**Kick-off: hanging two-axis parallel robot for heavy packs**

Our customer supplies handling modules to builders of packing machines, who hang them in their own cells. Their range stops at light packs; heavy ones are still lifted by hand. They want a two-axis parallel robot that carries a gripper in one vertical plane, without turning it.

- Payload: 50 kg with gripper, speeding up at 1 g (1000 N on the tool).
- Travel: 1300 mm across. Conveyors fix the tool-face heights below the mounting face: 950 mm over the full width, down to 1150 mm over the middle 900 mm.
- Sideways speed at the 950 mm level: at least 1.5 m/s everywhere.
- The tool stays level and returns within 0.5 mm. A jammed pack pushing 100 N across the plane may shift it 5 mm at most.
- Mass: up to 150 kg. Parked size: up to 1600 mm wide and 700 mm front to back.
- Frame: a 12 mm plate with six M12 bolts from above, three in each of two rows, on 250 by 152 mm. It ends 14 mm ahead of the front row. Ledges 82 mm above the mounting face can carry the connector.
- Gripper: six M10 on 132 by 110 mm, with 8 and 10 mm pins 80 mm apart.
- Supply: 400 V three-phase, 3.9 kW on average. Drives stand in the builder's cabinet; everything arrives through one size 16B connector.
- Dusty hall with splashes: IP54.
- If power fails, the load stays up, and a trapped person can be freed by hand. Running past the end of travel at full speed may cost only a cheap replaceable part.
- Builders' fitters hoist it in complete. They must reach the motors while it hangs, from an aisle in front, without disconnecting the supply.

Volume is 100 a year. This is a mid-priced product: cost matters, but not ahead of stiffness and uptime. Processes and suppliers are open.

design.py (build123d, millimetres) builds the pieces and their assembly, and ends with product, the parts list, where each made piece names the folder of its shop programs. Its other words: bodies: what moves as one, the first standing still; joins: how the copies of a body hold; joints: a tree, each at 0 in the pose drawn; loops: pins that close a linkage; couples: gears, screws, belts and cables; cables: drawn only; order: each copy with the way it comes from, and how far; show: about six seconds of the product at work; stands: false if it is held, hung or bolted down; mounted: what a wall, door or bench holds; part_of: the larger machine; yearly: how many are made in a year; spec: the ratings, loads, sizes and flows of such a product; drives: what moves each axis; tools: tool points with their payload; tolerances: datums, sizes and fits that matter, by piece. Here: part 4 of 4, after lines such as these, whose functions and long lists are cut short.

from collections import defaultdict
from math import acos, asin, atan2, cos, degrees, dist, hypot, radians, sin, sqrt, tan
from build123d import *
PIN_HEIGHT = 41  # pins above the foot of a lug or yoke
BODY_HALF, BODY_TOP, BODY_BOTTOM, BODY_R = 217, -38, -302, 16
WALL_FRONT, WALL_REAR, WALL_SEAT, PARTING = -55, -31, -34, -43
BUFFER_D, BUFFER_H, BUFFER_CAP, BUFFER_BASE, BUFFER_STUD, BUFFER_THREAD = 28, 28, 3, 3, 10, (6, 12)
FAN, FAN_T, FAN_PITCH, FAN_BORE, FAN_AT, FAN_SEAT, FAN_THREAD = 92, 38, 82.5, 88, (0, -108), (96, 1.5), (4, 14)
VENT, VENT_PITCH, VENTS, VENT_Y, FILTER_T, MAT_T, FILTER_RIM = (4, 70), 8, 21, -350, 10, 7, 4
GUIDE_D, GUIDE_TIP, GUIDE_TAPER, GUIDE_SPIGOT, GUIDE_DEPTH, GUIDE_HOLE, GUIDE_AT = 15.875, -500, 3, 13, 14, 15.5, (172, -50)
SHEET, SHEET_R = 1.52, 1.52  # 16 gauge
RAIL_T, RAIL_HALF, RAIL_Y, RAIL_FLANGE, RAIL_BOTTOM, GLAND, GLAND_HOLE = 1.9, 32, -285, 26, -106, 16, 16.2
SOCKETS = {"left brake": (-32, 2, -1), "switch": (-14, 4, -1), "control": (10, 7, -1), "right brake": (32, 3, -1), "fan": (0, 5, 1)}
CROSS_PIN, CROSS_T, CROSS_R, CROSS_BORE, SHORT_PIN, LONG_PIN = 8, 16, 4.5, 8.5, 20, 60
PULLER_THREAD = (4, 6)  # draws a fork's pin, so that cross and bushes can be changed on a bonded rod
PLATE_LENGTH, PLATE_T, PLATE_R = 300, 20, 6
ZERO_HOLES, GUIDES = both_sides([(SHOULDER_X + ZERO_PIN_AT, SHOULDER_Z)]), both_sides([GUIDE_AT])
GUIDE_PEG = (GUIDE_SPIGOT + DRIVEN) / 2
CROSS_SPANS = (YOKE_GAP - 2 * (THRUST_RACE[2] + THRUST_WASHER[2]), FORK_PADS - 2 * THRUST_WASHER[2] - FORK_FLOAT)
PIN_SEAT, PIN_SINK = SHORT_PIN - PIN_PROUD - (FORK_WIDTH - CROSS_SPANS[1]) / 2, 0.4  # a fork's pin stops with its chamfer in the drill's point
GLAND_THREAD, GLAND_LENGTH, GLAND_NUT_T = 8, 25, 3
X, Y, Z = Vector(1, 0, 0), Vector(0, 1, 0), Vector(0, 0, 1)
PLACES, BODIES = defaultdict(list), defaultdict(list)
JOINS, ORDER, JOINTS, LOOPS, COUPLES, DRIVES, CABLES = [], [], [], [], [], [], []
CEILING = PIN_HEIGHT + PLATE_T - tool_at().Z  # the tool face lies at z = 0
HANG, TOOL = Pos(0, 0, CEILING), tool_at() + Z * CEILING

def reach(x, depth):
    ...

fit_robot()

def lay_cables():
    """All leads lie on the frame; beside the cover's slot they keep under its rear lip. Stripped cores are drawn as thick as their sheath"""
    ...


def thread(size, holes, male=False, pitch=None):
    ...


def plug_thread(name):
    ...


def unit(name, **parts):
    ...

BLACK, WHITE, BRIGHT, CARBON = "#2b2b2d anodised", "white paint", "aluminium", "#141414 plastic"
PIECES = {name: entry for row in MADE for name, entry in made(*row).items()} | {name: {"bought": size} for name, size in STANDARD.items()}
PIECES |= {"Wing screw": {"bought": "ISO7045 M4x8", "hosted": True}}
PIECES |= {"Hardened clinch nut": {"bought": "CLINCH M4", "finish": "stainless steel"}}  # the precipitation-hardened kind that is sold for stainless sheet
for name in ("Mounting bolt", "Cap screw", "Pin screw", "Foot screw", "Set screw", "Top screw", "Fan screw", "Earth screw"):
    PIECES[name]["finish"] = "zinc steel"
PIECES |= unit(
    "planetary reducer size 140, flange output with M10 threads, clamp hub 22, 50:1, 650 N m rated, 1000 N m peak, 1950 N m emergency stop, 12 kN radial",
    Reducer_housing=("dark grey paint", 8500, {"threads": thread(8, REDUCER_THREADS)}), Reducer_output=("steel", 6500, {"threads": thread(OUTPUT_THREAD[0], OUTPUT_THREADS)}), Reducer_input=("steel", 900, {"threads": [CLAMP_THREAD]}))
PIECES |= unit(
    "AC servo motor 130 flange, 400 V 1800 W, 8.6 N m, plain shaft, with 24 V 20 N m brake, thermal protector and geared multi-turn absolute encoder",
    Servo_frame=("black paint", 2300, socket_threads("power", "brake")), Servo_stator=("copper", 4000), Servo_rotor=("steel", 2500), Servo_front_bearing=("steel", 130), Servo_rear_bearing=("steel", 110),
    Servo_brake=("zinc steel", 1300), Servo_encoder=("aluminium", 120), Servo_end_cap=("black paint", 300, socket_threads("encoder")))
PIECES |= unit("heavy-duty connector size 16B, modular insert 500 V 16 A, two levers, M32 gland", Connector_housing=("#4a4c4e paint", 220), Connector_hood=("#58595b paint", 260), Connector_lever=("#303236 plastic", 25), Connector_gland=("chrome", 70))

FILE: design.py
PIECES |= unit(
    "selector switch 24 V 3 A, sprung to off in the middle, sealed, with lead, M8 bush and nut",
    Release_switch=("black plastic", 8, {"threads": thread(8, [((0, 0), 0, -8)], True, 0.75)}), Switch_nut=("black plastic", 1, {"threads": thread(8, [((0, 0), 0, 3)], False, 0.75)}))
for poles in sorted({poles for _, poles, _ in SOCKETS.values()}):
    PIECES |= unit(f"latching connector JST VH, {poles} poles, 250 V 10 A", **{f"{part}_{poles}-pole": ("white plastic", poles / 2) for part in ("Socket", "Plug")})
PIECES |= unit(
    "EMC cable gland M16 x 1.5, nickel-plated brass, for cables of 5 to 9, with lock nut",
    Screen_gland=("chrome", 24, {"threads": thread(GLAND, [((0, 0), 0, -GLAND_THREAD)], True, 1.5)}), Gland_nut=("chrome", 3, {"threads": thread(GLAND, [((0, 0), 0, GLAND_NUT_T)], False, 1.5)}))
PIECES |= unit("grommet 5 x 9, EPDM", Grommet=("black rubber", 0.5, {"material": "rubber EPDM"}))
PIECES |= unit("push-mount cable tie for a 4.8 hole", Cable_tie=("white plastic", 0.6, {"material": "PA6"}))
PIECES |= unit("axial fan 92 x 92 x 38, 24 V 9 W, IP55, with speed signal", Fan=("black plastic", 210))
PIECES |= unit("fan guard 92 with filter mat, IP54", Inlet_filter=("black plastic", 25), Inlet_mat=("grey rubber", 2, {"material": "foam"}))
PIECES |= unit(
    "snap-in exit filter for a 180 x 82 cut-out, with mat and removable grille, IP54",
    Outlet_filter=("white plastic", 18, {"material": "ABS"}), Outlet_mat=("grey rubber", 4, {"material": "foam"}), Outlet_grille=("white plastic", 12, {"material": "ABS"}))
PIECES |= unit("ball bearing 6906-2RS 30 x 47 x 9", Forearm_bearing_outer_ring=("steel", 32), Forearm_bearing_inner_ring=("steel", 17))
PIECES |= unit("carbon fibre tube 25 x 21", Levelling_tube=(CARBON, 85, {"material": "carbon fibre"}))
PIECES |= unit("carbon fibre tube 48 x 44", Forearm_tube=(CARBON, 300, {"material": "carbon fibre"}))
PIECES |= unit("carbon fibre tube 28 x 24", Inner_tube=(CARBON, 165, {"material": "carbon fibre"}))
PIECES |= unit("drawn-cup needle bearing HK 0812-2RS, 8 x 12 x 12, sealed and greased", Yoke_bush=("steel", 3.3))
PIECES |= unit("drawn-cup needle bearing HK 0810-2RS, 8 x 12 x 10, sealed and greased", Fork_bush=("blackened steel", 3))
PIECES |= unit("thrust washer 8 x 15 x 1, PTFE-lined bronze, dry-running", Thrust_washer=("#3a3632 plastic", 1, {"material": "phosphor bronze"}))
PIECES |= unit("hardened and ground stainless thrust race 8 x 15 x 1", Thrust_race=("steel", 1))
PIECES |= unit("hardened and ground pin 8 h6 x 60", Yoke_pin=("steel", 23))
PIECES |= unit("hardened and ground pin 8 h6 x 20, with M4 puller thread", Fork_pin=("steel", 7, {"threads": thread(PULLER_THREAD[0], [((0, 0), SHORT_PIN, SHORT_PIN - PULLER_THREAD[1])])}))
PIECES |= unit("shim washer 20 x 25 x 1", Elbow_shim=("steel", 1.4))
PIECES |= unit("shim washer 15 x 19 x 1", Levelling_shim=("steel", 0.8))
PIECES |= unit("shim washer 30 x 35 x 2", Forearm_shim=("steel", 4))
PIECES |= unit("spacer washer 5.3 x 10 x 3.5", Cover_spacer=("stainless steel", 1.8))
PIECES |= unit("spacer washer 4.3 x 8 x 2", Top_spacer=("stainless steel", 0.6))
PIECES |= unit("keyed motor plug M28, 4 poles, 500 V 20 A", Power_plug=("zinc steel", 70, plug_thread("power")))
PIECES |= unit("keyed brake plug M12, 2 poles, 60 V 4 A", Brake_plug=("zinc steel", 16, plug_thread("brake")))
PIECES |= unit("keyed signal plug M16, 8 poles, 60 V 3 A", Signal_plug=("zinc steel", 25, plug_thread("encoder")))
PIECES |= unit("swivel lifting point M10 with folding link, 400 kg", Lifting_eye=("blackened steel", 70, {"threads": thread(10, [((0, 0), 0, -17)], True)}), Lifting_link=("stainless steel", 65))
PIECES |= unit(
    "crash buffer 28 x 28, aluminium honeycomb with a polyurethane cap, 12 kN over 15 mm, on a steel base with M6 stud",
    Buffer=("#d8a520 rubber", 2, {"material": "TPU"}), Buffer_core=("aluminium", 8), Buffer_base=("zinc steel", 17, {"threads": thread(BUFFER_THREAD[0], [((0, 0), 0, -BUFFER_STUD)], True)}))
PIECES |= unit("self-adhesive EPDM foam tape 8 x 6", Flange_tape=("grey rubber", 3, {"material": "foam"}))
PIECES |= unit("flanged button screw ISO 7380-2 M4 x 10", Nose_screw=("zinc steel", 1.5, {"threads": thread(4, [((0, 0), 0, -10)], True)}))
PIECES |= unit("earth tab 6.3 x 0.8 for M5, with latching receptacle for 2.5 mm2", Earth_tab=("brass", 1.2, {"material": "brass C260"}), Earth_plug=("brass", 1, {"material": "brass C260"}))
PIECES |= unit("ring terminal M5, 2.5 mm2", Ring_terminal=("brass", 2, {"material": "copper"}))
lay_cables()

product = {
    "name": "Two-axis parallel robot, 50 kg, 1300 mm",
    "yearly": 100,
    "pieces": PIECES,
    "bodies": dict(BODIES),
    "joins": JOINS,
    # The fork's pins and the guide rods are held by their fits alone.
    "tolerances": {
        "Cross": {"features": [{"at": [0, way * (CROSS_SPANS[1] - PIN_SEAT) / 2, 0], "size": "H6"} for way in (1, -1)]},
        "Guide rod": {"features": [{"at": [GUIDE_PEG, 0, -GUIDE_DEPTH / 2], "size": "h5"}]},
        "Base": {"features": [{"at": [x, WALL_FRONT + GUIDE_DEPTH / 2, z], "size": "H6"} for x, z in GUIDES]},
    },
    "joints": JOINTS,
    "loops": LOOPS,
    "couples": COUPLES,
    "drives": DRIVES,
    "tools": [{"on": "Tool plate-1", "at": list(TOOL - Z * (PIN_HEIGHT + PLATE_T)), "payload_kg": 50}],
    # Rails, all from the cabinet through the 16B connector:
    #   400 V three-phase from each servo drive, 5.5 A rated and 11 A peak: a 4 x 1.5 mm2 screened cable to each motor's power plug.
    #   24 V, 2 A: the "control" cable to J1 of the junction board, with each drive's brake output (0.8 A); J3 and J4 feed the brakes.
    #   The fan (0.4 A) runs from J5 through F2; its speed signal goes back by J1, and the cabinet stops the robot without it.
    #   The release switch on J2 opens the left or the right brake, never both; the cabinet feeds it, through F1, only with its service key turned.
    #   That key also shorts the motors' windings, so that a freed arm with 50 kg sinks at about 10 degrees a second.
    #   5 V, 0.2 A and a data pair from each drive's encoder input: a screened cable to each encoder's plug, which brings back the
    #   motor's temperature too. The encoders count their turns by gears, and need no cell.
    #   Earth: three 2.5 mm2 leads from the connector, to base, cover and lead plate; each motor has its own in its power cable.
    #   The four screens end in their glands on the screen rail, which lies on a bare patch of the earthed lead plate.
    #   The stop buttons act in the cabinet: its safety relay takes the drives' torque away and drops both brakes.
    "cables": CABLES,
    "order": ORDER,
    "show": [{"move": reach(x, depth), "seconds": seconds} for x, depth, seconds in (
        (-500, 1020, 0.8), (-500, 1180, 0.5), (-500, 1020, 0.5), (0, 930, 0.5), (640, 1020, 0.6), (500, 1180, 0.5), (500, 1020, 0.5), (0, 1325, 0.9), (-640, 1020, 0.8),
    )] + [{"move": {"left shoulder": 0, "right shoulder": 0}, "seconds": 0.8}],
    "stands": False,
    "mounted": ["Base-1", "Connector bracket-1"],
    "part_of": "gantry frame of a packing cell",
    # The load is the rated 50 kg, speeding up at 1 g.
    "spec": {
        "grams": 130000, "volts": 400, "watts": 3900, "ip": 54, "loads": [{"on": "Tool plate-1", "newtons": 1000, "way": [0, 0, -1]}],
        "flows": [{"of": "air", "bar": 0.002, "in": [FAN_AT[0], PARTING, CEILING + FAN_AT[1]], "out": [0, VENT_Y, CEILING + BODY_BOTTOM + SHEET + FILTER_T], "bore": 20}],
    },
}
